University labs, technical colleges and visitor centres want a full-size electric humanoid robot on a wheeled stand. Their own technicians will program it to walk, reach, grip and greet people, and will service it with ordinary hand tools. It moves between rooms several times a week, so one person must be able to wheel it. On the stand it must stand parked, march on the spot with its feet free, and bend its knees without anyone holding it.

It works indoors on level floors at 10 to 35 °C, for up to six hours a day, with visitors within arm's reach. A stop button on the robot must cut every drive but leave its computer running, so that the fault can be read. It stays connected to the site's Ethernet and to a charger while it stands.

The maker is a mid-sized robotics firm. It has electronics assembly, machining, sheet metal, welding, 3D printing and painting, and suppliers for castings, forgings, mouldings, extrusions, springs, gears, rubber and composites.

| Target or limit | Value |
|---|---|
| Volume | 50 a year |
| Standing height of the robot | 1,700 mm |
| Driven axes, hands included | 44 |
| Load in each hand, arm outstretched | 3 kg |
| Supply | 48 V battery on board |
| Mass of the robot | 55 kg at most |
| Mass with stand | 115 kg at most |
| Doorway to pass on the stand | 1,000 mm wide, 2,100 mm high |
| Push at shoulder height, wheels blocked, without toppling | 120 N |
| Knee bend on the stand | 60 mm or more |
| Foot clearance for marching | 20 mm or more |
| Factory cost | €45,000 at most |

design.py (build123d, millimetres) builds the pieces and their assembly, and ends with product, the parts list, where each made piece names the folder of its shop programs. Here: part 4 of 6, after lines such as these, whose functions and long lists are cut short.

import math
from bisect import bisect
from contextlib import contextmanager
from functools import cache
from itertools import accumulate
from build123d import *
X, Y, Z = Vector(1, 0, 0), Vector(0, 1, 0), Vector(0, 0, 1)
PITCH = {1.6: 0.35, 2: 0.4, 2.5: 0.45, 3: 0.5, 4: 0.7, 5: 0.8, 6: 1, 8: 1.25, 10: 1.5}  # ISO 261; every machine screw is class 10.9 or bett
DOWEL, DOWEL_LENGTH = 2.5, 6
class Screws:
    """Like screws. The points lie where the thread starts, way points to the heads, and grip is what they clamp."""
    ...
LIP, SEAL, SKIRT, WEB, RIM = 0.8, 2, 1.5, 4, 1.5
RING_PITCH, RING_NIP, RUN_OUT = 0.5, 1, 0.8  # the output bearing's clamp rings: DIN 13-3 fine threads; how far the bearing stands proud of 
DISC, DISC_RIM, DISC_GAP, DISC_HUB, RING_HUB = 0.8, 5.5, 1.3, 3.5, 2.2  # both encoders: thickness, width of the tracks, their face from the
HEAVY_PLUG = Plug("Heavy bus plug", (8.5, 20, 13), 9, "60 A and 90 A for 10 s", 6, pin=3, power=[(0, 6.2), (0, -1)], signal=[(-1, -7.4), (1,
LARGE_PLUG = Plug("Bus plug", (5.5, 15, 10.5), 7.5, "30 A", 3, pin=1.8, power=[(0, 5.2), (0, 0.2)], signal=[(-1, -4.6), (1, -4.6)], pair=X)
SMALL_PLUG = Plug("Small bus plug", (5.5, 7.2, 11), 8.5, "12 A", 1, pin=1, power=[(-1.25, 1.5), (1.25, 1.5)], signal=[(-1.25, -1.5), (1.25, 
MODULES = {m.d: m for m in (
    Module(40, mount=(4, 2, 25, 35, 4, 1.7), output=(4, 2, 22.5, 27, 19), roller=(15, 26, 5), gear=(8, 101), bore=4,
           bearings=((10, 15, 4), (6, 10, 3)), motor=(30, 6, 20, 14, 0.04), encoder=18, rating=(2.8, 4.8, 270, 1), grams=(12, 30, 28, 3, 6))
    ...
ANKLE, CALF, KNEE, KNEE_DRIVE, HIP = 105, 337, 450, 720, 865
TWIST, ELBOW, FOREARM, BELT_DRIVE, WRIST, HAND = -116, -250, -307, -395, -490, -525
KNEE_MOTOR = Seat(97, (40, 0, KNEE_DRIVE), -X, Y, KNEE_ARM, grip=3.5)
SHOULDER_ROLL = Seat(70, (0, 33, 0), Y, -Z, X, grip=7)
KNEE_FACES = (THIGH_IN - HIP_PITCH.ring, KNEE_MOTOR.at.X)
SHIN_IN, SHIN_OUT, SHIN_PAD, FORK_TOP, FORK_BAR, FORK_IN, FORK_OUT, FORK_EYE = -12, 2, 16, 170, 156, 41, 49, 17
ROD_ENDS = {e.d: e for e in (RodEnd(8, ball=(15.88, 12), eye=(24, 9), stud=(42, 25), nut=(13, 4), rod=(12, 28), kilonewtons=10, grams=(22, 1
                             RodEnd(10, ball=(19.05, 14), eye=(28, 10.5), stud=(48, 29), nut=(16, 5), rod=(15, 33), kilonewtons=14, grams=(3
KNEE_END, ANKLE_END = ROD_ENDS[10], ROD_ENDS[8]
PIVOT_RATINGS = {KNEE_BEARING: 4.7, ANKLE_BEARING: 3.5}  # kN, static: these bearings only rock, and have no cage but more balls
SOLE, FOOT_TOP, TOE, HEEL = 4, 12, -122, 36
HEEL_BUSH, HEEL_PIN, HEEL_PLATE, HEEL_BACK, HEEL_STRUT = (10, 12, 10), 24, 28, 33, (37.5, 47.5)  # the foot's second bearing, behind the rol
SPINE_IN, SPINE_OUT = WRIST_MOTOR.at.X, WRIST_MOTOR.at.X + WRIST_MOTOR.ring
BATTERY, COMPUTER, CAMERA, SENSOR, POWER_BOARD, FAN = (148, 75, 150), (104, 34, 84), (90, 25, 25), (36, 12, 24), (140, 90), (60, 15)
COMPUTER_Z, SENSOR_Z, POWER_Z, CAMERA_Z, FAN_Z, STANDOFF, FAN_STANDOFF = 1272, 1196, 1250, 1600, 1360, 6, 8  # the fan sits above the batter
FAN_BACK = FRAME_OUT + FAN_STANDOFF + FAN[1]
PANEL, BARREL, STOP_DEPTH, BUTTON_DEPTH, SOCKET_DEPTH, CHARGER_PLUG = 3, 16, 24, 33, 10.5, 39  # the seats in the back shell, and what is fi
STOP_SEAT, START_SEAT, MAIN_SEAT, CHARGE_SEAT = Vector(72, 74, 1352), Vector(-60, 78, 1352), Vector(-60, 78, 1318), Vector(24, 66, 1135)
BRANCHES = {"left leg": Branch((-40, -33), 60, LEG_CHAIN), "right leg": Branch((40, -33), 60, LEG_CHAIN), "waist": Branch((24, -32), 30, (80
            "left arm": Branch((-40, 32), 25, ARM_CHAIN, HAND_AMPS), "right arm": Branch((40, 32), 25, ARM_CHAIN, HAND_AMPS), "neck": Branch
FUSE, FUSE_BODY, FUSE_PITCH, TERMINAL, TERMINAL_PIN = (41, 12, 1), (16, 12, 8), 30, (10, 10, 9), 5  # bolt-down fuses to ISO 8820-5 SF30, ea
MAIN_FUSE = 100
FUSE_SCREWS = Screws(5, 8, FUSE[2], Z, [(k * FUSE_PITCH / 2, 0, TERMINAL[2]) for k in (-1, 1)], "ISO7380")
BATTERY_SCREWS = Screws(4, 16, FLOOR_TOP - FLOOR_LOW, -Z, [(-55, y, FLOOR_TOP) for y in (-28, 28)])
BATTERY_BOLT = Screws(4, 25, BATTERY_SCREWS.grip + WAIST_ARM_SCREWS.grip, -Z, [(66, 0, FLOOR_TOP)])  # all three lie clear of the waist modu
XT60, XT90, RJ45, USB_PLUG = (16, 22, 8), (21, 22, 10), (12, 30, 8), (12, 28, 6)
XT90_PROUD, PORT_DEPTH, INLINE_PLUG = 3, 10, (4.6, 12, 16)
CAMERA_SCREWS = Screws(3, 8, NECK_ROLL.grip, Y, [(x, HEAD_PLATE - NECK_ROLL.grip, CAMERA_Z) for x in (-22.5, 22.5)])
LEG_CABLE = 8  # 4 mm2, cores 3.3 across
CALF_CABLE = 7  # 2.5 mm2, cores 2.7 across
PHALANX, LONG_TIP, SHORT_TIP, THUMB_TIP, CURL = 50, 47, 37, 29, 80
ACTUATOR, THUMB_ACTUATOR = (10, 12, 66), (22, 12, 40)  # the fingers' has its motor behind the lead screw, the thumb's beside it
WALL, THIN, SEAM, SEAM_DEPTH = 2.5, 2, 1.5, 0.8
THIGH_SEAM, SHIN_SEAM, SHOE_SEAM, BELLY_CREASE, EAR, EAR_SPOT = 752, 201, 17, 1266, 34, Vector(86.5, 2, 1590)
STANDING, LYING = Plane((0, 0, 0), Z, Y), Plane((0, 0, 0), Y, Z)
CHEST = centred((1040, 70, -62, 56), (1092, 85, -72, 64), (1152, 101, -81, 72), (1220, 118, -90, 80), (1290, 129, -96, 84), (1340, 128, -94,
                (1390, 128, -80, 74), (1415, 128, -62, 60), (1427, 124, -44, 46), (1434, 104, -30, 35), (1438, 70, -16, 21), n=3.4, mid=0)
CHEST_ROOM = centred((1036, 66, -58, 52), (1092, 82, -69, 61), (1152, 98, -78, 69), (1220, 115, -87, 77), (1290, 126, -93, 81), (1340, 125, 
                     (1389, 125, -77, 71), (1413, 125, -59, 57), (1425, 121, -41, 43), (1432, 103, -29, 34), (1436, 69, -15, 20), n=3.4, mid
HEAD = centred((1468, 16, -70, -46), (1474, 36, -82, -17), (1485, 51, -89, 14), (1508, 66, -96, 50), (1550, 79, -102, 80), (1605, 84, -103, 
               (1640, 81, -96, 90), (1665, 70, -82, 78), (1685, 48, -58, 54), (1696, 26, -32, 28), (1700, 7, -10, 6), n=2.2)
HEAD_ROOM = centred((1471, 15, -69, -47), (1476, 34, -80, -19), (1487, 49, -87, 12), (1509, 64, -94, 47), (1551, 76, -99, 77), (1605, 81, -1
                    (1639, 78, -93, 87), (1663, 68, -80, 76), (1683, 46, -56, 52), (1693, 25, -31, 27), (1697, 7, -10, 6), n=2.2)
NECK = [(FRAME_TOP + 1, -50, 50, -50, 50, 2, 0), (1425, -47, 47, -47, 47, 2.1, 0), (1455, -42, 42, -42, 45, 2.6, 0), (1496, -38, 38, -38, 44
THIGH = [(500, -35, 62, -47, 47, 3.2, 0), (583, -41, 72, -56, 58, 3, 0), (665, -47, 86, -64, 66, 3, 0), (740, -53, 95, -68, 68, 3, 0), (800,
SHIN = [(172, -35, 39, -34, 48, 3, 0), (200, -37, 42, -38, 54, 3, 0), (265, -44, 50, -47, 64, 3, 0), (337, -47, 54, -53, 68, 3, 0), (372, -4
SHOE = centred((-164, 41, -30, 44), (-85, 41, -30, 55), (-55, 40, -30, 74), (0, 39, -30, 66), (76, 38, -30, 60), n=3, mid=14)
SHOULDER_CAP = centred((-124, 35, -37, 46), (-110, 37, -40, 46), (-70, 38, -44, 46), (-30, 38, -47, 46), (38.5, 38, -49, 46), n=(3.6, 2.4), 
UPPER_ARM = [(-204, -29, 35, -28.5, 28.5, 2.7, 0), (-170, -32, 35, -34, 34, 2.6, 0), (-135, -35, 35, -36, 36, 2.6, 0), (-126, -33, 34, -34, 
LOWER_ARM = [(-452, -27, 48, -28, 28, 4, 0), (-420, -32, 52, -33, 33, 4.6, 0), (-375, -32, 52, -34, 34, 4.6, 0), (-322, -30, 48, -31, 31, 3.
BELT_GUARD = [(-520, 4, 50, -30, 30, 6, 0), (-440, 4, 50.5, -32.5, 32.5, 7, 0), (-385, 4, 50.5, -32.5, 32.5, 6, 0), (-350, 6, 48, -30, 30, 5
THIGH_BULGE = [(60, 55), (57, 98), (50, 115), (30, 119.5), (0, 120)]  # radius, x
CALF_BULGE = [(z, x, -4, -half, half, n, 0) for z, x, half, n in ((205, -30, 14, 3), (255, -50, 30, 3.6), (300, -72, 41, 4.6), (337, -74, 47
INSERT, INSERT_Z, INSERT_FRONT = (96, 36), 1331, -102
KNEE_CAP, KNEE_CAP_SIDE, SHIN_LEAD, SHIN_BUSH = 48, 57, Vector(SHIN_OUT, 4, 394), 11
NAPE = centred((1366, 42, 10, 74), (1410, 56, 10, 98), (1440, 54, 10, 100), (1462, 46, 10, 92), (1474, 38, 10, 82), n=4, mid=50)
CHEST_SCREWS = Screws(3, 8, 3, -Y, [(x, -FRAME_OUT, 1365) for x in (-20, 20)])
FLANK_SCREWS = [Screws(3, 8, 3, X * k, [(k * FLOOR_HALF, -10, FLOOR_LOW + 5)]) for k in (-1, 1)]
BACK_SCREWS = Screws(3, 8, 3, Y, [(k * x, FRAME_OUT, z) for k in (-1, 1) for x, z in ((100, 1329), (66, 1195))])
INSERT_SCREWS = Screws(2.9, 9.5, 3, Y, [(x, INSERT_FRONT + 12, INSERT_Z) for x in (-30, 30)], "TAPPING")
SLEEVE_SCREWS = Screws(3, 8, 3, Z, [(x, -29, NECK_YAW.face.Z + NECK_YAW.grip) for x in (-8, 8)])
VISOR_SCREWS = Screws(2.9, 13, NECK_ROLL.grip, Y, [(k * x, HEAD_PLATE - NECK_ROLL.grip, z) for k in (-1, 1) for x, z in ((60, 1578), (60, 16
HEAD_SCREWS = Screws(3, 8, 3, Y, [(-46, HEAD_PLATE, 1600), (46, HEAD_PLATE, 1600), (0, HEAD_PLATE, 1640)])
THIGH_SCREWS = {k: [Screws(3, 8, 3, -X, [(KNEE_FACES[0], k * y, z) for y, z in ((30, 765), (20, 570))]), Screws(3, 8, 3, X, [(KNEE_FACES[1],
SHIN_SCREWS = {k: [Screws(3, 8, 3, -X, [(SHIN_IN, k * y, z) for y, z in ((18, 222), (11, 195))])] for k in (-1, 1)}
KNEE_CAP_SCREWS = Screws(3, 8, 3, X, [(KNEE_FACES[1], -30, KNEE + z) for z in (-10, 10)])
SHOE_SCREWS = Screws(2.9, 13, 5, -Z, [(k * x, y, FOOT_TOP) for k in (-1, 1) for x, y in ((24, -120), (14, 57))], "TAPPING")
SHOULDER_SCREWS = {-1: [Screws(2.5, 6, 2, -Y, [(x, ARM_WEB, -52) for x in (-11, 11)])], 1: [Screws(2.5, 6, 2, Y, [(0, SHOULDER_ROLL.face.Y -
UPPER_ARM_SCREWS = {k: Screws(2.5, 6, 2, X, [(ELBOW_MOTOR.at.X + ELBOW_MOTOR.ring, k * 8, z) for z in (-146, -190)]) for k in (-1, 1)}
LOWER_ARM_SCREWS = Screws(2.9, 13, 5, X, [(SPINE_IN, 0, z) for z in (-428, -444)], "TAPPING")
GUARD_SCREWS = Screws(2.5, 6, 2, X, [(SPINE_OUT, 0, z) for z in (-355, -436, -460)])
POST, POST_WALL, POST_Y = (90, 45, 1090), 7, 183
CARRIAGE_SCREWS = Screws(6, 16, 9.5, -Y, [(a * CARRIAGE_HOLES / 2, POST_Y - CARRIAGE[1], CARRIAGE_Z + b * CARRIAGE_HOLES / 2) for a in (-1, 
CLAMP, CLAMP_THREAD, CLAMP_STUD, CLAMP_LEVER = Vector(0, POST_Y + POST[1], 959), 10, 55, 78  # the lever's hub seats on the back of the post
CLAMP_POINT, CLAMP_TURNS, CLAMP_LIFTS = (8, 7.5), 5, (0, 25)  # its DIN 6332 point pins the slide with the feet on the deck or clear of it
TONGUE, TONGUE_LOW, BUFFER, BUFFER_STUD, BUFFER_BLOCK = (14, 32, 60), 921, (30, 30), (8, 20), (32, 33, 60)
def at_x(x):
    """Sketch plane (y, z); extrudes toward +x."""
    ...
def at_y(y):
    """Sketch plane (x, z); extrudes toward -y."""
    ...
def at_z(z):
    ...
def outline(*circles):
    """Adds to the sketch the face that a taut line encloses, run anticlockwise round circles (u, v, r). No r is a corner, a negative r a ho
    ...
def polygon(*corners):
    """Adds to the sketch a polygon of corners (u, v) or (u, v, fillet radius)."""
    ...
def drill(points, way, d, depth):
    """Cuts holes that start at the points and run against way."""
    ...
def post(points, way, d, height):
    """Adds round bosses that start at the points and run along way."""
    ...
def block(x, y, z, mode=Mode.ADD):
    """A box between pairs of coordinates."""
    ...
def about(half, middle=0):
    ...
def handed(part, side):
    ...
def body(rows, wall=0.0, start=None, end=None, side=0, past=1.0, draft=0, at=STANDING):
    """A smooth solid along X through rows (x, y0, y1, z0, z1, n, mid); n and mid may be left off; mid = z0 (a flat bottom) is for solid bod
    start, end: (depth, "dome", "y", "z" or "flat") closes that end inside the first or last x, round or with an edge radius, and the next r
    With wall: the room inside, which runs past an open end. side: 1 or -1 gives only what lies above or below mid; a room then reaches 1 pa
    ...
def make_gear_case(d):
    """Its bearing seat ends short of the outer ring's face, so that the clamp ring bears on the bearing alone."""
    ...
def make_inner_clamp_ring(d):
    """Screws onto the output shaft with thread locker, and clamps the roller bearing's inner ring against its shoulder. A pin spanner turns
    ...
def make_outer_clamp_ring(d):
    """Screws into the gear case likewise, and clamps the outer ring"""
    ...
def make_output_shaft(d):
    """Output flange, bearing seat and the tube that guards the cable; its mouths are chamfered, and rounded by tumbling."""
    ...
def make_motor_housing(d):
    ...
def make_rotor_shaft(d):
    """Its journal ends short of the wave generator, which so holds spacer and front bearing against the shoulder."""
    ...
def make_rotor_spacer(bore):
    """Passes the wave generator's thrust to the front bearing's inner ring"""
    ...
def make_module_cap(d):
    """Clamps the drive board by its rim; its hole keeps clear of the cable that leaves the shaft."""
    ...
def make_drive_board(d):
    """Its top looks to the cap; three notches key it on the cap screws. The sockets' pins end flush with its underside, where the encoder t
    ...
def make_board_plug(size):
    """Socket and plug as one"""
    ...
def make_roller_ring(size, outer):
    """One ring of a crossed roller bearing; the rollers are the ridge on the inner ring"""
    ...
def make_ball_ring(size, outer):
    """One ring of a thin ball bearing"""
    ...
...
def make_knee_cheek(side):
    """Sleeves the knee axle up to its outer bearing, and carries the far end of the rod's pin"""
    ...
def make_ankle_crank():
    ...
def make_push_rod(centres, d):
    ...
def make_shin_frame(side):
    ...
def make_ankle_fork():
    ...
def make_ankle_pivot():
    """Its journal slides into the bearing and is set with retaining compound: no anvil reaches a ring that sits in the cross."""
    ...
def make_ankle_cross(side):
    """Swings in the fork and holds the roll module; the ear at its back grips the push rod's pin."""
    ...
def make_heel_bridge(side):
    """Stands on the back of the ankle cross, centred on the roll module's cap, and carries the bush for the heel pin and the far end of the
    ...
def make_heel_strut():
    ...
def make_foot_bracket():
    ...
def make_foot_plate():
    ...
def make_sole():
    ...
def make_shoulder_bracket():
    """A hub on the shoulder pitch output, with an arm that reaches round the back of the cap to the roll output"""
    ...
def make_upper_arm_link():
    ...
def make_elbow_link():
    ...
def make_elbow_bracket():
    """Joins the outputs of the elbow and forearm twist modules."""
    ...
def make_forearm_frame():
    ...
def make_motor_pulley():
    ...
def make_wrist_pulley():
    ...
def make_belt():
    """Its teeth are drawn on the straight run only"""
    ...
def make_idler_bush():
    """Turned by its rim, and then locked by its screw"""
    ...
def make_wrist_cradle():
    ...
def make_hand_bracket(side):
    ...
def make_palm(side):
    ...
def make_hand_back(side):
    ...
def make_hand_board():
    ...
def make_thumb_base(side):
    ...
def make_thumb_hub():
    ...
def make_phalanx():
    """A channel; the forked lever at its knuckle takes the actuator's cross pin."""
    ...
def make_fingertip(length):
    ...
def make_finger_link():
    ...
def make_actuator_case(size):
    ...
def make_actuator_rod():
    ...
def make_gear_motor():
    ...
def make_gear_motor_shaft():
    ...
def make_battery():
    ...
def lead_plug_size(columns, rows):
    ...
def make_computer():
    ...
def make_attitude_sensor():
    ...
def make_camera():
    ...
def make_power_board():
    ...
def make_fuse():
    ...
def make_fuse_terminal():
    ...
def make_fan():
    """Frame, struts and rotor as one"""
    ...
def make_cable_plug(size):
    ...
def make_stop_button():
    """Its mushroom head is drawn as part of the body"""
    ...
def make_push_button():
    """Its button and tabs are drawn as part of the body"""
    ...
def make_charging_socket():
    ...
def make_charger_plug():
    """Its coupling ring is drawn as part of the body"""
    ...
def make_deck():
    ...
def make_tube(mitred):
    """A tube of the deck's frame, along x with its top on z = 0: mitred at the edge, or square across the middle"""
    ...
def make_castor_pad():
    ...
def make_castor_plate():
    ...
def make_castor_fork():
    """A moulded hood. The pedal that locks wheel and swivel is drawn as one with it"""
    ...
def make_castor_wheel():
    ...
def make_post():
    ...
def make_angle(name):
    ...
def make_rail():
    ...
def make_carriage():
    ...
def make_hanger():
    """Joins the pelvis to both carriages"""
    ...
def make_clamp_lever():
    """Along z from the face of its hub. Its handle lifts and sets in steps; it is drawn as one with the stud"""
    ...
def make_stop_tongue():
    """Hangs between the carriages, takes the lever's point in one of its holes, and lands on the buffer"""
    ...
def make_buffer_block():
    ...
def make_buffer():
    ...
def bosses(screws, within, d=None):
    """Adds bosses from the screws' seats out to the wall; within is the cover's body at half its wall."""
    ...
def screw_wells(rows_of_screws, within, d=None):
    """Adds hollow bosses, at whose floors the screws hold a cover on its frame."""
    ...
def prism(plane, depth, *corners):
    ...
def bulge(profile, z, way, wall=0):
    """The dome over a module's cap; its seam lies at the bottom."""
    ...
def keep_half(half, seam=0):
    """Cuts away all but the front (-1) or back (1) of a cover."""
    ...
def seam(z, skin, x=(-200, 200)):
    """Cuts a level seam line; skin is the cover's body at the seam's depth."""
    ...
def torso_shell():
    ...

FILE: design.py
def make_chest():
    seat = INSERT_SCREWS.points[0].Y
    with BuildPart() as chest:
        add(torso_shell())
        keep_half(-1, 2)
        for hem, half, top, corner, depth in ((57, 78, 1293, 28, 0.9), (53, 72, BELLY_CREASE, 14, 1.7)):  # the belly panel, sunk in two steps
            panel = prism(at_y(-40), 80, (-hem, 1030), (hem, 1030), (half, top, corner), (-half, top, corner))
            add(panel - body([(1025, *CHEST[0][1:]), *CHEST[1:7]], depth, past=0), mode=Mode.SUBTRACT)
        block(about(INSERT[0] / 2 + 2), (seat - 1.5, seat + INSERT_SCREWS.grip), about(INSERT[1] / 2 + 2, INSERT_Z))
        block(about(INSERT[0] / 2 + 0.3), (seat - 20, seat), about(INSERT[1] / 2 + 0.3, INSERT_Z), Mode.SUBTRACT)
        INSERT_SCREWS.clearance()
        screw_wells([CHEST_SCREWS, *FLANK_SCREWS], body(CHEST[:8], 1.5))
    return chest.part


def make_chest_insert():
    low, high = about(INSERT[1] / 2, INSERT_Z)
    with BuildPart() as insert:
        with BuildSketch(at_x(0)):
            polygon((INSERT_FRONT + 12, low), (INSERT_FRONT + 12, high), (INSERT_FRONT + 7, high), (INSERT_FRONT, low + 5), (INSERT_FRONT + 5, low))
        extrude(amount=INSERT[0] / 2, both=True)
        INSERT_SCREWS.thread()
    return insert.part


def make_back():
    with BuildPart() as back:
        add(body(NAPE, side=1))  # collar that rises behind the neck
        add(body(NAPE, WALL), mode=Mode.SUBTRACT)
        add(body(CHEST_ROOM), mode=Mode.SUBTRACT)
        block(about(80), (0, 54), (1360, 1500), Mode.SUBTRACT)
        add(torso_shell())
        keep_half(1, 2)
        screw_wells([BACK_SCREWS], body(CHEST[:8], 1.5))
        with BuildSketch(at_y(FAN_BACK + 0.5)):  # a duct from the fan to its vents; the air comes in under the hem
            with Locations((0, FAN_Z)):
                Circle((FAN[0] + THIN) / 2)
                Circle((FAN[0] - THIN) / 2, mode=Mode.SUBTRACT)
        add(extrude(amount=-20, mode=Mode.PRIVATE).intersect(body(CHEST[:8], 1.5)))
        with BuildSketch(at_y(100)):
            with Locations((0, FAN_Z)):
                with GridLocations(0, 8, 1, 7):
                    Rectangle(FAN[0], 5)
                Circle(FAN[0] / 2 - THIN, mode=Mode.INTERSECT)
        extrude(amount=40, mode=Mode.SUBTRACT)
        for seat, well, rim in ((STOP_SEAT, 37, 9), (START_SEAT, 25, 5), (MAIN_SEAT, 25, 6), (CHARGE_SEAT, 27, 6)):
            post([seat - Y * PANEL], Y, well + 2 * WALL, PANEL + rim)
            drill([seat], -Y, well, 20)
            drill([seat], Y, BARREL + 0.2, PANEL)
    return back.part


def make_neck_sleeve():
    """Turns with the neck."""
    with BuildPart() as sleeve:
        add(body(NECK))
        add(body(NECK, THIN), mode=Mode.SUBTRACT)
        add(prism(at_x(-60), 120, (-60, 1462), (-14, 1481), (0, 1497), (-60, 1497)), mode=Mode.SUBTRACT)  # lower under the chin
        add(prism(at_y(60), 50, (-28, 1500), (-24, 1440, 18), (24, 1440, 18), (28, 1500)), mode=Mode.SUBTRACT)  # the roll module leans back through here
        add(prism(at_z(SLEEVE_SCREWS.points[0].Z), SLEEVE_SCREWS.grip, (-22, -60), (22, -60), (13, -24, 4), (-13, -24, 4)).intersect(body(NECK, THIN / 2)))  # foot
        SLEEVE_SCREWS.clearance()
    return sleeve.part


@cache
def skull():
    with BuildPart() as shell:
        add(body(HEAD))
        with BuildSketch(at_z(1460)):  # opening for the neck
            polygon((-53, -47, 30), (53, -47, 30), (53, 58, 50), (-53, 58, 50))
        extrude(amount=85, mode=Mode.SUBTRACT)
        add(body(HEAD_ROOM), mode=Mode.SUBTRACT)
    return shell.part


def face_side(gap=0):
    return prism(at_x(-100), 200, (-130, 1450), (gap - 27, 1450), (gap - 16, 1644 + gap, 20), (-130, 1676 + gap))


def make_visor():
    """Smoke-tinted clear resin, polished on both faces: it looks black over the dark head, and the camera sees out through it."""
    with BuildPart() as visor:
        add(skull())
        add(face_side(), mode=Mode.INTERSECT)
        bosses(VISOR_SCREWS, body(HEAD[2:8], 1.3), 8)
        VISOR_SCREWS.thread()
    return visor.part


def make_head_shell():
    with BuildPart() as shell:
        add(skull())
        add(face_side(0.4), mode=Mode.SUBTRACT)
        for k in (-1, 1):  # ears
            add(Solid.make_cone(EAR / 2 - 3, EAR / 2, 6, Plane((k * EAR_SPOT.X, EAR_SPOT.Y, EAR_SPOT.Z), z_dir=-X * k)))
        screw_wells([HEAD_SCREWS], body(HEAD[2:8], 1.3))
    return shell.part


def rim_notch(left, right, z, radius):
    """A slot through the back of a leg's cover. It squares the rim where a slanted opening would leave the wall as a feather edge"""
    with BuildPart() as tool:
        with BuildSketch(at_y(100)):
            outline((left, z, radius), (right, z, radius))
        extrude(amount=80)
    return tool.part


@cache
def thigh_shell():
    with BuildPart() as shell:
        add(body(THIGH))
        add(bulge(THIGH_BULGE, KNEE_DRIVE, X))
        add(body(THIGH, WALL), mode=Mode.SUBTRACT)
        add(bulge(THIGH_BULGE, KNEE_DRIVE, X, THIN), mode=Mode.SUBTRACT)
        add(prism(at_y(100), 200, (-70, 797), (5, 790, 60), (66, 838, 40), (130, 834), (130, 860), (-70, 860)), mode=Mode.SUBTRACT)  # the rim sweeps up on the outside
        add(prism(at_x(-70), 124, (14, 860), (14, 800, 20), (56, 742, 20), (90, 742), (90, 860)), mode=Mode.SUBTRACT)  # room for the hip yoke
        add(prism(at_x(-70), 200, (-4, KNEE), (100, KNEE), (100, KNEE + 205)), mode=Mode.SUBTRACT)  # hollow of the knee
        add(rim_notch(9, 21, 532, 35), mode=Mode.SUBTRACT)
        seam(THIGH_SEAM, body(THIGH, SEAM_DEPTH), (-70, 66))
    return shell.part


@cache
def make_thigh_cover(half, side):
    if side < 0:
        return handed(make_thigh_cover(half, 1), side)
    with BuildPart() as cover:
        add(thigh_shell())
        keep_half(half, 2)
        if half < 0:
            panel = prism(at_y(-25), 60, (-18, 540, 22), (46, 540, 22), (70, 748, 10), (-42, 748, 4))
            add(panel - body(THIGH, 1.3), mode=Mode.SUBTRACT)  # sunk front panel
            add(prism(at_y(-20), 60, (18, 490), (54, 490), (54, 520, 4), (22, 520, 4)), mode=Mode.SUBTRACT)  # notch over the knee
        else:
            with BuildSketch(at_x(60)):  # the cable passes the knee module's rim here
                for socket, ends in zip(KNEE_MOTOR.module.sockets, ((-128, -28), (20, 88))):
                    outline(*((socket.X, KNEE_DRIVE + z, LEG_CABLE / 2 + 1.5) for z in ends))
            extrude(amount=60, mode=Mode.SUBTRACT)
        screw_wells(THIGH_SCREWS[half], body(THIGH, 1.8))
    return cover.part

@cache
def make_knee_cap(side):
    if side < 0:
        return handed(make_knee_cap(1), side)
    with BuildPart() as cap:
        with BuildSketch(at_z(KNEE)):
            with BuildLine():
                Spline((-34, KNEE_CAP - 9), (8, KNEE_CAP), (46, KNEE_CAP - 3), (KNEE_CAP_SIDE, KNEE_CAP - 12))
                Polyline((KNEE_CAP_SIDE, KNEE_CAP - 12), (KNEE_CAP_SIDE, 0), (KNEE_CAP_SIDE - WALL, 0), (KNEE_CAP_SIDE - WALL, KNEE_CAP - 13))
                Spline((KNEE_CAP_SIDE - WALL, KNEE_CAP - 13), (45, KNEE_CAP - 3 - WALL), (8, KNEE_CAP - WALL), (-34, KNEE_CAP - 9 - WALL))
                Line((-34, KNEE_CAP - 9 - WALL), (-34, KNEE_CAP - 9))
            make_face()
        revolve(axis=Axis((0, 0, KNEE), X))
        block((-40, 22), (-30, 60), about(60, KNEE), Mode.SUBTRACT)
        block((0, 70), (8, 60), about(60, KNEE), Mode.SUBTRACT)
        add(prism(at_y(20), 80, (-40, KNEE - 8), (-16, KNEE - 2, 12), (-4, KNEE + 30, 12), (70, KNEE + 30), (70, KNEE + 60), (-40, KNEE + 60)), mode=Mode.SUBTRACT)
        post(KNEE_CAP_SCREWS.points, X, 9, KNEE_CAP_SIDE - 1 - KNEE_FACES[1])
        KNEE_CAP_SCREWS.clearance(sunk=20)
    return cap.part


@cache
def shin_shell():
    with BuildPart() as shell:
        add(body(SHIN))
        add(body(CALF_BULGE))
        add(body(SHIN, WALL), mode=Mode.SUBTRACT)
        add(body(CALF_BULGE, THIN, past=-1), mode=Mode.SUBTRACT)
        drill([(90, 0, KNEE)], X, 2 * KNEE_CAP + 3, 180)  # the rim hugs the knee cap
        drill([SHIN_LEAD + X * 90 + Z * 5], X, 18, 70)  # notch for the cable
        add(prism(at_x(-90), 180, (-4, KNEE), (100, KNEE - 180), (100, KNEE)), mode=Mode.SUBTRACT)  # hollow of the knee
        add(prism(at_x(-90), 180, (12, 165), (80, 165), (80, 290)), mode=Mode.SUBTRACT)  # the push rod leaves here
        for notch in ((-5, 11, 357, 30), (-51.5, -40, 381.5, 12), (-1, 6, 230, 28)):
            add(rim_notch(*notch), mode=Mode.SUBTRACT)
        seam(SHIN_SEAM, body(SHIN, SEAM_DEPTH))
    return shell.part


@cache
def make_shin_cover(half, side):
    if side < 0:
        return handed(make_shin_cover(half, 1), side)
    with BuildPart() as cover:
        add(shin_shell())
        keep_half(half, 2)
        if half < 0:
            panel = prism(at_y(-20), 60, (-16, 205, 14), (24, 205, 14), (36, 380, 10), (-20, 380, 10))
            add(panel - body(SHIN, 1.3), mode=Mode.SUBTRACT)  # sunk front panel
        screw_wells(SHIN_SCREWS[half], body(SHIN, 1.8))
    return cover.part


def make_shoe():
    ends = dict(start=(44, "dome"), end=(36, "dome"), at=LYING)
    with BuildPart() as shoe:
        add(body(SHOE, **ends))
        block(about(60), about(200), (-50, SOLE), Mode.SUBTRACT)
        add(body(SHOE, WALL, **ends), mode=Mode.SUBTRACT)
        add(prism(at_z(30), 60, (-29, -49, 8), (29, -49, 8), (29, 51, 20), (-29, 51, 20)), mode=Mode.SUBTRACT)
        seam(SHOE_SEAM, body(SHOE, SEAM_DEPTH, **ends))
        bosses(SHOE_SCREWS, body(SHOE, WALL / 2, **ends), 8)
        SHOE_SCREWS.thread()
    return shoe.part


@cache
def shoulder_shell():
    back, d = SHOULDER_ROLL.at.Y - 0.5, SHOULDER_ROLL.module.d
    with BuildPart() as shell:
        add(body(SHOULDER_CAP, end=(37.5, "dome")))
        post([(0, -12, 0)], Y, d + 4.6, back + 12)  # barrel round the roll module
        add(body(SHOULDER_CAP, THIN, end=(37.5, "dome")), mode=Mode.SUBTRACT)
        drill([(0, 50, 0)], Y, d + 1, 64)
        block(about(50), (back, 60), (-40, 50), Mode.SUBTRACT)  # the shoulder bracket swings here
        add(prism(at_x(-45), 22, (-26, -6, 2), (-26, -38, 22), (34, -38), (34, -6)), mode=Mode.SUBTRACT)  # and here with the arm drawn in
    return shell.part


@cache
def make_shoulder_cover(half, side=1):
    if side < 0:
        return handed(make_shoulder_cover(half, 1), side)
    with BuildPart() as cover:
        add(shoulder_shell())
        block(about(60), (half * 0.15, 60), (ELBOW, -38 - half * 0.15), Mode.INTERSECT if half > 0 else Mode.SUBTRACT)  # the barrel slides on with the front
        if half < 0:
            panel = prism(at_y(-5), 60, (-50, -130), (18, -130), (18, -64, 5), (-50, -64))
            add(panel - body(SHOULDER_CAP[:4], 0.8), mode=Mode.SUBTRACT)  # stepped panel on the inside
        screw_wells(SHOULDER_SCREWS[half], body(SHOULDER_CAP, THIN / 2))
    return cover.part


@cache
def make_upper_arm_cover(half):
    """The front of one arm is the back of the other."""
    if half > 0:
        return mirror(make_upper_arm_cover(-1), Plane.XZ)
    with BuildPart() as cover:
        add(body(UPPER_ARM))
        add(body(UPPER_ARM, WALL), mode=Mode.SUBTRACT)
        keep_half(half, -0.1)
        add(prism(at_y(-14), 40, (-22, -174), (20, -152), (20, -149), (-22, -171)) - body(UPPER_ARM, 0.8), mode=Mode.SUBTRACT)  # slanted crease
        screw_wells([UPPER_ARM_SCREWS[half]], body(UPPER_ARM, WALL / 2), 13)
    return cover.part


def make_forearm_cover():
    with BuildPart() as cover:
        add(body(LOWER_ARM))
        add(body(LOWER_ARM, THIN), mode=Mode.SUBTRACT)
        block((SPINE_IN - 0.3, 60), about(50), (WRIST, ELBOW), Mode.SUBTRACT)
        add(prism(at_y(40), 80, (2, -456), (SPINE_IN, -456), (SPINE_IN, -440), (8, -440, 4)), mode=Mode.SUBTRACT)  # notch over the wrist
        bosses(LOWER_ARM_SCREWS, body(LOWER_ARM, THIN / 2), 8)
        LOWER_ARM_SCREWS.thread()
    return cover.part


def make_belt_guard():
    ends = dict(start=(28, "y"))
    with BuildPart() as guard:
        add(body(BELT_GUARD, **ends))
        add(prism(at_y(11), 22, (46, -508), (54, -498, 8), (54, -372, 20), (45, -340)))  # rib along its outside
        block((0, SPINE_IN + 0.3), about(50), (HAND - 10, ELBOW), Mode.SUBTRACT)
        add(body(BELT_GUARD, THIN, **ends), mode=Mode.SUBTRACT)
        add(prism(at_y(40), 80, (SPINE_IN, WRIST - 15), (SPINE_IN, HAND), (SPINE_IN + 8, HAND)), mode=Mode.SUBTRACT)  # room for the hand
        screw_wells([GUARD_SCREWS], body(BELT_GUARD, THIN / 2, **ends))
    return guard.part


# ================================================================ List of pieces
PIECES, MAKERS = {}, {}
AL, AL_HARD, BRIGHT, BLACK = "aluminium 6061-T6", "aluminium 7075-T6", "aluminium", "#1d2129 paint"
SIDES = {1: "left", -1: "right"}


def made(name, material, finish, maker, *sizes, **facts):
    PIECES[name] = {"folder": name.lower().replace(" ", "_"), "material": material, "finish": finish, **facts}
    MAKERS[name] = (maker, *sizes)


def bought(name, sold_as, maker, *sizes, **facts):
    PIECES[name] = {"bought": sold_as, **facts}
    MAKERS[name] = (maker, *sizes)
    return name


def thread(male, d, pitch, start, end):
    """A thread on a piece's z axis."""
    return {"male": male, "d": d, "pitch": pitch, "from": [0, 0, start], "to": [0, 0, end]}


def bearing(size):
    """The outer and the inner ring of a ball bearing."""
    code, grams = {(6, 10, 3): ("MR106", 0.7), (8, 12, 3.5): ("MR128", 1), (10, 15, 4): ("6700", 1.9), (12, 18, 4): ("6701", 3.1), (15, 21, 4): ("6702", 3.6),
                   (20, 27, 4): ("6704", 5.9), (10, 19, 7): ("63800", 7.4), (12, 28, 8): ("6001", 21), (15, 28, 10): ("3902", 22)}[size]
    sold_as = "ball bearing {} 2RS, {} x {} x {}".format(code, *size)
    if size in PIVOT_RATINGS:
        sold_as = f"full-complement {sold_as}, static rating {PIVOT_RATINGS[size]} kN or more"
    return [bought(f"Bearing {code} {ring} ring", sold_as, make_ball_ring, size, ring == "outer", material="bearing steel", finish="ground steel", grams=grams / 2) for ring in ("outer", "inner")]


def roller_bearing(m):
    sold_as = "crossed roller bearing {} x {} x {}".format(*m.roller)
    return [bought(f"Roller bearing {m.roller[0]} {ring} ring", sold_as, make_roller_ring, m.roller, ring == "outer", material="bearing steel", finish="ground steel", grams=m.roller_grams / 2) for ring in ("outer", "inner")]


def encoder_ring(m):
    sold_as = f"absolute encoder ring {m.rotor_ring + 2 * DISC_RIM:g} x {m.rotor_ring}, master track of 32 pole pairs and nonius track, on a steel carrier"
    return bought(f"Encoder ring {m.rotor_ring}", sold_as, make_encoder_disc, m.rotor_ring, RING_HUB, m.ring_sunk, material="steel", finish="black", grams=round(0.14 * m.rotor_ring, 1))


def encoder_disc(bore):
    return bought(f"Encoder disc {bore}", f"absolute encoder disc {bore + 2 * DISC_RIM:g} x {bore}, master and nonius track, on a steel push-on hub", make_encoder_disc, bore, DISC_HUB,
                  material="steel", finish="black", grams=round(0.6 + 0.17 * bore, 1))


def pin(d, length):
    return bought(f"Pin {d}x{length}", f"ISO2338 {d}x{length}", make_pin, d, length)


def dowel(d, length):
    return bought(f"Dowel {d}x{length}", f"hardened dowel pin {d} m6 x {length}, steel, ISO 8734", make_pin, d, length, material="hardened steel", finish="ground steel", grams=round(d * d * length / 163, 1))


def lead_plug(columns, rows):
    return bought(f"Lead plug {columns * rows}", f"keyed wire-to-board header with latching plug, 2 mm pitch, {columns * rows} ways, 3 A", make_board_plug, lead_plug_size(columns, rows),
                  material="PA6", finish="white plastic", grams=round(0.1 * columns * rows, 1))


def knurled_pin(d, length):
    """For sintered nylon, whose holes stray too much for a smooth pin. The knurl at one end isn't drawn"""
    return bought(f"Knurled pin {d}x{length}", f"knurled pin {d} x {length} for plastics, hardened steel, nickel-plated", make_pin, d, length, material="hardened steel", finish="nickel", grams=round(d * d * length / 163, 1))


def list_rod_end(e):
    sold_as = f"rod end M{e.d}, male, right-hand, bore {e.d}, {e.kilonewtons} kN"
    bought(f"Rod end M{e.d}", sold_as, make_rod_end_body, e.d, material="zinc steel", finish="zinc steel", grams=e.grams[0],
           threads=[{"male": True, "d": e.d, "pitch": PITCH[e.d], "hand": "right", "from": [0, 0, -e.reach], "to": [0, 0, e.thread - e.reach]}])
    bought(f"Rod end ball {e.d}", sold_as, make_rod_end_ball, e.d, material="bearing steel", finish="chrome", grams=e.grams[1])
    bought(f"Lock nut M{e.d}", f"ISO4035 M{e.d}", make_nut, e.d, *e.nut)


def list_module(m):
    d, shared = m.d, min(m.d, 97)  # the two largest modules share their clamp rings, cap, drive board and seal
    gear = f"strain wave reducer, short cup component set {m.gear.size}, boss {m.gear.boss}, flange {d}, {m.ratio} to 1"
    motor = f"frameless torque motor {m.stator} x {m.stack}, bore {m.carrier}, 48 V, {m.motor_torque} N m"
    run_out = m.z_roller + RING_NIP - RUN_OUT
    made(f"Gear case {d}", AL_HARD, "black" if m.fluted else BRIGHT, make_gear_case, d, threads=[thread(False, m.case_thread, RING_PITCH, m.z_roller - m.outer_clamp, run_out)])
    made(f"Output shaft {d}", AL_HARD, BRIGHT, make_output_shaft, d, threads=[thread(True, m.shaft_thread, RING_PITCH, m.z_boss, run_out)])
    made(f"Outer clamp ring {shared}", AL_HARD, BRIGHT, make_outer_clamp_ring, shared, threads=[thread(True, m.case_thread, RING_PITCH, -m.outer_clamp, 0)])
    made(f"Inner clamp ring {shared}", "stainless steel 303", "stainless steel", make_inner_clamp_ring, shared, threads=[thread(False, m.shaft_thread, RING_PITCH, -m.inner_clamp, 0)])
    made(f"Rotor spacer {m.front[0]}", AL_HARD, BRIGHT, make_rotor_spacer, m.front[0])
    made(f"Motor housing {d}", AL_HARD, BRIGHT, make_motor_housing, d)
    made(f"Rotor shaft {d}", AL_HARD, BRIGHT, make_rotor_shaft, d)
    made(f"Module cap {shared}", AL, BRIGHT, make_module_cap, shared)
    made(f"Drive board {shared}", "FR4", "green", make_drive_board, shared)
    bought(f"Lip seal {shared}", f"shaft lip seal {m.neck} x {m.neck + 4} x {SEAL}, NBR", make_lip_seal, shared, material="rubber NBR", finish="black rubber", grams=round(m.neck / 50, 1))
    bought(f"Circular spline {d}", gear, make_circular_spline, d, material="ductile iron", finish="bright steel", grams=m.gear_grams[0])
    bought(f"Flexspline {d}", gear, make_flexspline, d, material="alloy steel", finish="bright steel", grams=m.gear_grams[1])
    bought(f"Wave generator {d}", gear, make_wave_generator, d, material="bearing steel", finish="bright steel", grams=m.gear_grams[2])
    bought(f"Stator {d}", motor, make_stator, d, material="laminated silicon steel, copper", finish="copper", grams=round(0.72 * m.motor_grams))
    bought(f"Rotor {d}", motor, make_rotor, d, material="steel ring with neodymium magnets", finish="nickel", grams=round(0.28 * m.motor_grams))


def list_pieces():
    for m in MODULES.values():
        list_module(m)
    for end in ROD_ENDS.values():
        list_rod_end(end)
    for name, maker, *sizes in (
            ("Pelvis", make_pelvis), ("Waist plate", make_waist_plate), ("Torso floor", make_torso_floor), ("Torso front plate", make_torso_plate, -1), ("Torso back plate", make_torso_plate, 1),
            ("Shoulder plate", make_shoulder_plate), ("Neck plate", make_neck_plate),
            ("Thigh bridge", make_thigh_bridge), ("Knee shield", make_knee_shield), ("Inner knee hub", make_knee_hub, 0), ("Outer knee hub", make_knee_hub, 1),
            ("Idler bush", make_idler_bush), ("Motor pulley", make_motor_pulley), ("Wrist pulley", make_wrist_pulley), ("Phalanx", make_phalanx), ("Hanger", make_hanger)):
        made(name, AL, BRIGHT, maker, *sizes)
    for name, maker, *sizes in (
            ("Waist collar", make_waist_collar), ("Waist bracket", make_waist_bracket), ("Waist arm", make_waist_arm), ("Hip bracket", make_hip_bracket), ("Hip yoke", make_hip_yoke),
            ("Thigh frame", make_thigh_frame), ("Thigh plate", make_thigh_plate), ("Foot plate", make_foot_plate), ("Heel strut", make_heel_strut),
            ("Knee crank", make_knee_crank), ("Ankle crank", make_ankle_crank), ("Ankle fork", make_ankle_fork), ("Foot bracket", make_foot_bracket), ("Upper arm link", make_upper_arm_link),
            ("Elbow link", make_elbow_link), ("Elbow bracket", make_elbow_bracket), ("Forearm frame", make_forearm_frame), ("Wrist cradle", make_wrist_cradle)):
        made(name, AL_HARD, BRIGHT, maker, *sizes)
    for name, maker in (("Shoulder bracket", make_shoulder_bracket), ("Neck bracket", make_neck_bracket), ("Neck link", make_neck_link), ("Head plate", make_head_plate)):
        made(name, AL_HARD, "black", maker)
    for name, centres, e in (("Knee rod", KNEE_DRIVE - KNEE, KNEE_END), ("Ankle rod", CALF - ANKLE, ANKLE_END)):
        length, deep = centres - 2 * e.gap, e.reach - e.gap + PITCH[e.d]
        made(name, AL_HARD, BRIGHT, make_push_rod, centres, e.d, threads=[thread(False, e.d, PITCH[e.d], *span) for span in ((0, deep), (length, length - deep))])
    made("Thumb hub", "stainless steel 303", "stainless steel", make_thumb_hub)
    made("Knee axle", "alloy steel 42CrMo4", "blackened steel", make_knee_axle)
    made("Ankle pivot", "stainless steel 303", "stainless steel", make_ankle_pivot)
    made("Sole", "rubber", "black rubber", make_sole)
    made("Finger link", "stainless steel 304", "stainless steel", make_finger_link)
    for name, maker, *sizes in (
            ("Chest shell", make_chest), ("Back shell", make_back), ("Neck sleeve", make_neck_sleeve), ("Head shell", make_head_shell), ("Shoe", make_shoe),
            ("Upper arm cover A", make_upper_arm_cover, -1), ("Upper arm cover B", make_upper_arm_cover, 1),
            ("Forearm cover", make_forearm_cover), ("Belt guard", make_belt_guard), ("Long fingertip", make_fingertip, LONG_TIP), ("Short fingertip", make_fingertip, SHORT_TIP),
            ("Thumb tip", make_fingertip, THUMB_TIP)):
        made(name, "PA12", BLACK, maker, *sizes)
    made("Chest insert", "PA12", "#70747a paint", make_chest_insert)
    made("Visor", "resin", "#080a14 gloss plastic", make_visor)
    for side, hand in SIDES.items():
        for name, maker in (("Shin frame", make_shin_frame), ("Knee cheek", make_knee_cheek), ("Ankle cross", make_ankle_cross), ("Heel bridge", make_heel_bridge), ("Hand bracket", make_hand_bracket)):
            made(f"{name} {hand}", AL_HARD, BRIGHT, maker, side)
        made(f"Hand back {hand}", "PA12", "#c9cacc paint", make_hand_back, side)
        for name, maker, *sizes in (
                ("Thigh front cover", make_thigh_cover, -1), ("Thigh back cover", make_thigh_cover, 1), ("Shin front cover", make_shin_cover, -1), ("Shin back cover", make_shin_cover, 1),
                ("Knee cap", make_knee_cap), ("Shoulder front cover", make_shoulder_cover, -1), ("Shoulder back cover", make_shoulder_cover, 1), ("Palm", make_palm), ("Thumb base", make_thumb_base)):
            made(f"{name} {hand}", "PA12", BLACK, maker, *sizes, side)
    made("Deck", "mild steel S235", "#4a4f58 paint", make_deck)
    for name, maker, *sizes in (("Edge tube", make_tube, True), ("Cross tube", make_tube, False), ("Castor pad", make_castor_pad), ("Long angle", make_angle, "Long angle"), ("Short angle", make_angle, "Short angle")):
        made(name, "mild steel S235", BLACK, maker, *sizes)
    made("Post", "aluminium 6063-T6", "black", make_post, threads=Screws(CLAMP_THREAD, CLAMP_STUD, 0, Y, [CLAMP]).tapped(POST[1]))
    for name, maker in (("Stop tongue", make_stop_tongue), ("Buffer block", make_buffer_block)):
        made(name, AL, "black", maker)

    for plug in (HEAVY_PLUG, LARGE_PLUG, SMALL_PLUG):
        bought(plug.name, f"low-profile keyed board socket with latching angled plug, 2 power and 2 signal crimp contacts, 60 V {plug.amps}", make_board_plug, plug.size,
               material="PA6", finish="#d9a520 plastic", grams=plug.grams)
    bought("Heel bush", "wrapped composite bush {} x {} x {}".format(*HEEL_BUSH), make_sleeve, HEEL_BUSH[0] + 0.06, *HEEL_BUSH[1:], material="steel, bronze and PTFE", finish="bright steel", grams=2.5)
    bought("Heel pin", f"hardened dowel pin with pull thread {HEEL_BUSH[0]} m6 x {HEEL_PIN}, steel, ISO 8735", make_pull_dowel, HEEL_BUSH[0], HEEL_PIN, material="hardened steel", finish="ground steel", grams=13)
    bought("Wrist belt", "timing belt HTD 335-5M-9", make_belt, material="rubber CR", finish="black rubber", grams=11)
    for case, rod, size, build in (("Finger actuator", "Actuator rod", ACTUATOR, "motor in line"), ("Thumb actuator", "Thumb actuator rod", THUMB_ACTUATOR, "motor alongside")):
        actuator = "micro linear servo actuator {} x {} x {}, {}, 7.4 V 0.5 A, stroke 12, 100 N, stalls at 150 N, 11 mm/s, self-locking lead screw, hardened rod 5 in bronze guides".format(*size, build)
        bought(case, actuator, make_actuator_case, size, material="aluminium", finish="black", grams=26)
        bought(rod, actuator, make_actuator_rod, material="hardened stainless steel", finish="stainless steel", grams=5)
    gear_motor = "micro metal gear motor N20 with Hall encoder, 10 x 12 x 34, 7.4 V 0.4 A, 30 rpm"
    bought("Thumb motor", gear_motor, make_gear_motor, material="steel", finish="bright steel", grams=11)
    bought("Thumb motor shaft", gear_motor, make_gear_motor_shaft, material="steel", finish="bright steel", grams=1)
    bought("Battery", "lithium-ion battery pack 13S4P of 20 A power cells, 48 V 10 Ah, 80 A and 120 A for 10 s, in a hard case with tapped feet, with protection board, its switch input, thermistor and XT90 socket", make_battery, material="lithium cells", finish="#2456a8 plastic", grams=2900,
           threads=BATTERY_SCREWS.tapped(8) + BATTERY_BOLT.tapped(8))
    bought("Computer", "embedded computer 8 GB with its own fan, six CAN ports and a GMSL port, 12 V 25 W", make_computer, material="aluminium", finish="dark grey", grams=420)
    bought("Attitude sensor", "inertial measuring unit with a fixed USB lead, 5 V 0.3 W", make_attitude_sensor, material="aluminium", finish="#b03020 paint", grams=25)
    bought("Camera", "binocular camera 90 x 25 x 25, GMSL with power over its coaxial lead, 12 V 2 W", make_camera, material="aluminium", finish="dark grey", grams=72, threads=CAMERA_SCREWS.tapped(5))
    bought("Fan", "axial fan 60 x 60 x 15, 12 V 1.6 W", make_fan, material="PBT", finish="black plastic", grams=35)
    bought("Stop button", "short-body emergency stop switch for a 16 mm hole, head 30, 24 deep, two NC contacts, 5 A", make_stop_button, material="PA6", finish="red plastic", grams=16,
           threads=[thread(True, BARREL, 1, 0, -10)])
    bought("Stop button nut", "panel nut M16 x 1", make_nut, BARREL, 19, 4, material="PA6", finish="grey plastic", grams=1.5, threads=[thread(False, BARREL, 1, 0, 4)])
    for name, kind in (("Main switch", "latching"), ("Start button", "momentary")):
        bought(name, f"panel push button 16 mm, {kind}, flush, 3 A", make_push_button, material="stainless steel", finish="stainless steel", grams=14, threads=[thread(True, BARREL, 1, 0, -15)])
    bought("Panel nut", "panel nut M16 x 1, brass", make_nut, BARREL, 18, 3, material="brass", finish="nickel", grams=2, threads=[thread(False, BARREL, 1, 0, 3)])
    bought("Charging socket", "circular panel connector GX16, 2 shrouded contacts, 7 A", make_charging_socket, material="zinc", finish="nickel", grams=9, threads=[thread(True, BARREL, 1, -PANEL, 8.5)])
    bought("Charger plug", "circular cable connector GX16, 2 contacts, 7 A", make_charger_plug, material="zinc", finish="nickel", grams=14, threads=[thread(False, BARREL, 1, 3.5, 8.5)])
    bought("Fan spacer", f"spacer sleeve 4.2 x 7 x {FAN_STANDOFF}, nylon", make_sleeve, 4.2, 7, FAN_STANDOFF, material="PA6", finish="white plastic", grams=0.3)
    bought("Board spacer", "spacer sleeve 3.2 x 6 x 6, nylon", make_sleeve, 3.2, 6, STANDOFF, material="PA6", finish="white plastic", grams=0.2)
    for name, amps in (("Main fuse", MAIN_FUSE), ("Leg fuse", BRANCHES["left leg"].fuse)):
        bought(name, f"bolt-down fuse SF30 (MIDI), 58 V {amps} A, holes for M5 at {FUSE_PITCH}", make_fuse, material="tinned copper", finish="nickel", grams=4)
    bought("Fuse terminal", "solder-in power terminal M5, tinned brass, 120 A", make_fuse_terminal, material="brass", finish="nickel", grams=6,
           threads=[thread(False, FUSE_SCREWS.d, PITCH[FUSE_SCREWS.d], TERMINAL[2], 1)])
    made("Power board", "FR4", "green", make_power_board)
    made("Hand board", "FR4", "green", make_hand_board)
    bought("Battery plug", "XT90 keyed cable plug, 60 V 90 A", make_cable_plug, XT90, material="PA6", finish="#d9a520 plastic", grams=8)
    bought("Charging plug", "XT60 keyed cable plug, 60 V 60 A", make_cable_plug, XT60, material="PA6", finish="#d9a520 plastic", grams=5)
    bought("Inline plug", "moulded in-line connector pair, 4 ways, 60 V 12 A", make_sleeve, *INLINE_PLUG, material="PVC", finish="black plastic", grams=3)
    bought("USB plug", "USB-C cable plug, moulded", make_cable_plug, USB_PLUG, material="PVC", finish="black plastic", grams=3)
    bought("Cable grommet", f"split rubber sleeve grommet {CALF_CABLE} x {SHIN_BUSH} x {SHIN_OUT - SHIN_IN}", make_sleeve, CALF_CABLE, SHIN_BUSH + 0.6, SHIN_OUT - SHIN_IN, material="rubber EPDM", finish="black rubber", grams=1.5)
    bought("Network plug", "RJ45 cable plug with boot", make_cable_plug, RJ45, material="PC", finish="#2a46c8 plastic", grams=4)
    castor = "swivel castor with moulded hood and leading pedal that locks wheel and swivel, pedal within 110 of the swivel axis, top plate 100 x 85, wheel 120 x 44, 100 kg"
    bought("Castor plate", castor, make_castor_plate, material="zinc steel", finish="zinc steel", grams=300)
    bought("Castor fork", castor, make_castor_fork, material="PA6", finish="#a9a697 plastic", grams=340)
    bought("Castor wheel", castor, make_castor_wheel, material="polyurethane", finish="#2a46c8 plastic", grams=360)
    rail = "profile rail and carriage 25, 680 long, holes at 80"
    bought("Rail", rail, make_rail, material="bearing steel", finish="ground steel", grams=2180)
    bought("Carriage", rail, make_carriage, material="bearing steel", finish="ground steel", grams=510, threads=CARRIAGE_SCREWS.tapped(8))
    bought("Clamp lever", f"adjustable clamping lever M{CLAMP_THREAD} x {CLAMP_STUD}, {CLAMP_LEVER} long, with hardened thrust point", make_clamp_lever, material="steel", finish="black", grams=125,
           threads=[thread(True, CLAMP_THREAD, PITCH[CLAMP_THREAD], CLAMP_POINT[1] - CLAMP_STUD, 0)])
    bought("Buffer", "rubber buffer {} x {}, stud M{} x {}".format(*BUFFER, *BUFFER_STUD), make_buffer, material="rubber NR", finish="black rubber", grams=15,
           threads=[thread(True, BUFFER_STUD[0], PITCH[BUFFER_STUD[0]], 0, -BUFFER_STUD[1])])
    bought("Rail stop", "spacer sleeve 6.4 x 14 x 6, steel", make_sleeve, 6.4, 14, 6, material="zinc steel", finish="zinc steel", grams=6)


list_pieces()

# ================================================================ Putting it together
PLACES, BODIES, STEPS = {}, {}, [[]]
JOINS, JOINTS, LOOPS, COUPLES, DRIVES, STOPS, TOOLS, CABLES = ([] for _ in range(8))


def numbers(vector):
    return list(vector)


@contextmanager
def bench(name, way, travel=40, then=None):
    """What is put inside this block is built aside, and then comes from way; then is a second move on its way out."""
    STEPS.append([])
    yield
    steps = STEPS.pop()
    how = {"from": numbers(way), "travel": travel} if then is None else {"path": [numbers(way * travel), numbers(then)]}
    STEPS[-1] += [{"group": name, "steps": steps}, {"put": ["@" + name], **how}]


def step(copies, way=None, travel=40):
    STEPS[-1].append({"put": copies, **({"from": numbers(way), "travel": travel} if way is not None and STEPS[-1] else {})})

class Link:
    """A body, and the frame in which its pieces are given. On the right side (-1) all that is given is mirrored in x."""

    def __init__(self, body, frame, side=1, joint=None, axis=None):
        self.body, self.frame, self.side, self.joint, self.axis = body, frame, side, joint, axis
        BODIES.setdefault(body, [])

    def sided(self, v):
        v = Vector(v)
        return Vector(self.side * v.X, v.Y, v.Z)

    def point(self, p):
        return (self.frame * Pos(self.sided(p))).position

    def way(self, v):
        return self.point(v) - self.frame.position

    def limb(self, origin, side):
        """The same body, seen from a limb's origin."""
        return Link(self.body, self.frame * Pos(side * origin[0], *origin[1:]), side)

    def on(self, plane):
        """The same body, seen from a plane; what is put there is symmetric about that plane's xz."""
        return Link(self.body, self.frame * Plane(self.sided(plane.origin), self.sided(plane.x_dir), self.sided(plane.z_dir)).location)

    def hinge(self, joint, body, at, axis, limits=None, angle=0):
        """The link that turns on this one; limits and angle count from standing straight."""
        centre, local, world = self.sided(at), self.sided(axis) * self.side, self.way(axis) * self.side
        JOINTS.append({"name": joint, "type": "hinge", "on": self.body, "moves": body, "at": numbers(self.point(at)), "axis": numbers(world),
                       **({"range": [v - angle for v in limits]} if limits else {})})
        return Link(body, self.frame * Pos(centre) * Location((0, 0, 0), tuple(local), angle) * Pos(-centre), self.side, joint, world)

    def slide(self, joint, body, at, axis, limits, **more):
        JOINTS.append({"name": joint, "type": "slide", "on": self.body, "moves": body, "at": numbers(self.point(at)), "axis": numbers(self.way(axis)), "range": numbers(limits), **more})
        return Link(body, self.frame, self.side, joint)

    def copy(self, piece, at=None, twin=None):
        """Places a copy. twin: the plane about which the piece is symmetric, so that it serves the right side turned over."""
        piece = piece if piece in PIECES else f"{piece} {SIDES[self.side]}"
        place = self.frame if at is None else self.on(at if isinstance(at, Plane) else Plane(at)).frame
        if twin and self.side < 0:
            place = place * Pos(twin.origin) * Location((0, 0, 0), tuple(X.cross(twin.z_dir)), 180) * Pos(-twin.origin)
        PLACES.setdefault(piece, []).append(place)
        BODIES[self.body].append(f"{piece}-{len(PLACES[piece])}")
        return BODIES[self.body][-1]

    def put(self, piece, way=None, at=None, twin=None, travel=40, **joins):
        """Places a copy as a step of its own; joins are given as press=copy, glue=copy and so on."""
        name = self.copy(piece, at, twin)
        step([name], None if way is None else self.way(way), travel)
        JOINS.extend([name, other, kind] for kind, other in joins.items())
        return name

    def screw(self, *rows, aside=None):
        """Drives rows of screws. Where there is no room above them, they come in sideways from aside times their radius."""
        for s in rows:
            size = f"{s.d}x{s.length}" if s.kind == "TAPPING" else f"M{s.d}x{s.length}"
            title = {"ISO4762": "Cap screw", "ISO7380": "Button screw", "ISO10642": "Countersunk screw", "TAPPING": "Tapping screw"}[s.kind]
            piece = bought(f"{title} {size}", f"{s.kind} {size}", make_screw, s.kind, s.d, s.length)
            names = [self.copy(piece, Plane(p, z_dir=s.way)) for p in s.at(s.grip)]
            if aside:
                STEPS[-1] += [{"put": [name], "path": [numbers(self.way(s.way * (s.length + 1))), numbers(self.way(p * aside))]} for name, p in zip(names, s.points)]
            else:
                step(names, self.way(s.way), s.length + 12)

    def dowel(self, pins, holder):
        """Presses a row of dowels into the copy that holds them."""
        names = [self.copy(dowel(pins.d, pins.length), Plane(p - pins.way * pins.deep, z_dir=pins.way)) for p in pins.points]
        step(names, self.way(pins.way), pins.deep + 5)
        JOINS.extend([name, holder, "press"] for name in names)

    def clip(self, clip):
        piece = bought(f"Cable clip {clip.d}", f"P-clip {clip.d} mm, nylon, M3", make_clip, clip.d, material="PA6", finish="black plastic", grams=0.3)
        self.put(piece, clip.plane.z_dir, clip.plane, travel=10)
        self.screw(clip.screw)

    def bearing(self, rings, other, at, way, seat, travel=40):
        """Bonds a bearing into its seat on this link; its inner ring, which is returned, goes with the other."""
        outer, inner = self.copy(rings[0], at), other.copy(rings[1], at)
        step([outer, inner], self.way(way), travel)
        JOINS.append([outer, seat, "glue"])
        return inner


def build_module(name, seat, carrier, driven, axis=None):
    """Builds a module on the bench and bolts it to the carrier; driven is the link on its output, axis the link whose joint it drives."""
    m, d, shared = seat.module, seat.module.d, min(seat.module.d, 97)
    turning = driven if axis or driven.joint == name else carrier
    case, out = carrier.on(seat.plane), driven.on(seat.turned)
    fast = case.hinge(f"{name} rotor", f"{name} rotor", (0, 0, m.z_front), Z)
    reach = round(m.rise - m.z_cap + 5)
    with bench(f"{name} module", case.way(-Z), m.rise + 10):
        gear_case = case.put(f"Gear case {d}")
        case.put(f"Lip seal {shared}", -Z, (0, 0, m.nose_height - LIP), travel=reach, press=gear_case)
        inner = case.bearing(roller_bearing(m), out, (0, 0, m.z_roller), -Z, gear_case)
        case.put(f"Outer clamp ring {shared}", -Z, (0, 0, m.z_roller), travel=20)
        shaft = out.put(f"Output shaft {d}", Z, travel=reach, press=inner)
        out.put(f"Inner clamp ring {shared}", -Z, (0, 0, m.z_roller), travel=reach)
        out.put(pin(DOWEL, DOWEL_LENGTH), Z, (m.out_circle / 2, 0, m.rise - DOWEL_LENGTH / 2), travel=8, press=shaft)
        out.dowel(m.flex_dowels, shaft)
        flexspline = out.put(f"Flexspline {d}", -Z, travel=reach)
        out.screw(m.flex_screws)
        case.put(f"Circular spline {d}", -Z, travel=reach)
        with bench(f"{name} motor", case.way(-Z), reach):
            housing = case.put(f"Motor housing {d}")
            inner = case.bearing(bearing(m.front), fast, (0, 0, m.z_front), -Z, housing, reach)
            stator = case.put(f"Stator {d}", -Z, travel=reach, glue=housing)
            with bench(f"{name} rotor set", case.way(-Z), reach):
                spindle = fast.put(f"Rotor shaft {d}", press=inner)
                rotor = fast.put(f"Rotor {d}", Z, travel=reach, glue=spindle)
                JOINS.append([fast.bearing(bearing(m.rear), out, (0, 0, m.z_rear), -Z, spindle), shaft, "press"])  # the floating bearing: a light fit drawn at its nominal size
                fast.put(encoder_ring(m), -Z, (0, 0, m.z_tracks), travel=5, glue=spindle)
            fast.put(f"Rotor spacer {m.front[0]}", Z, (0, 0, m.z_front + m.front[2]), travel=15, glue=spindle)
            cam = fast.put(f"Wave generator {d}", Z, travel=15, glue=spindle)  # at 5 MPa the bond holds six times the peak torque, and fourteen times the thrust
        case.screw(m.case_screws)
        out.put(encoder_disc(m.tube), -Z, (0, 0, m.z_tracks), travel=10, press=shaft)
        with bench(f"{name} driver", case.way(-Z), 10):
            board = case.put(f"Drive board {shared}", at=Plane((0, 0, m.z_board), X, -Z))
            for socket in m.sockets:
                case.put(m.plug.name, -Z, Plane(socket + Z * m.z_cap, X, -Z), travel=5, solder=board)
        case.put(f"Module cap {shared}", -Z, (0, 0, m.z_cap - MODULES[shared].z_cap), travel=15)
        case.screw(m.cap_screws)
    carrier.screw(seat.mount)
    for pad in m.phase_pads:
        out, coil = pad.normalized(), m.stator / 2 - RIM - 0.5
        start = (out * coil + Z * (m.z_stack - m.stack - 1), out - Z / 2) if m.lead_radius > coil else (pad + Z * (m.z_stack - m.stack - m.winding), -Z)
        cable(m.lead, (case, *start), (case, pad + Z * m.z_board, -Z), finish="red plastic")
    sense = round(turning.axis.dot(fast.axis)) * (1 if turning is driven else -1)
    COUPLES.append({"follows": fast.joint, "drive": turning.joint, "ratio": -sense * m.ratio, "between": [cam, flexspline], "unit": True})
    DRIVES.append({"joint": name, "by": [stator, rotor], "rated": m.rated, "peak": m.peak, "speed": m.speed, "brake": False})


def squat(drop):
    """The angles of both legs that let the pelvis down so far over flat feet."""
    thigh, shin, reach = HIP - KNEE, KNEE - ANKLE, HIP - ANKLE - drop
    hip, ankle = (math.degrees(math.acos((a * a + reach * reach - b * b) / (2 * a * reach))) for a, b in ((thigh, shin), (shin, thigh)))
    return {joint: angle for hand in SIDES.values() for joint, angle in moves(hand, hip_pitch=hip, knee=hip + ankle, ankle_pitch=ankle).items()}
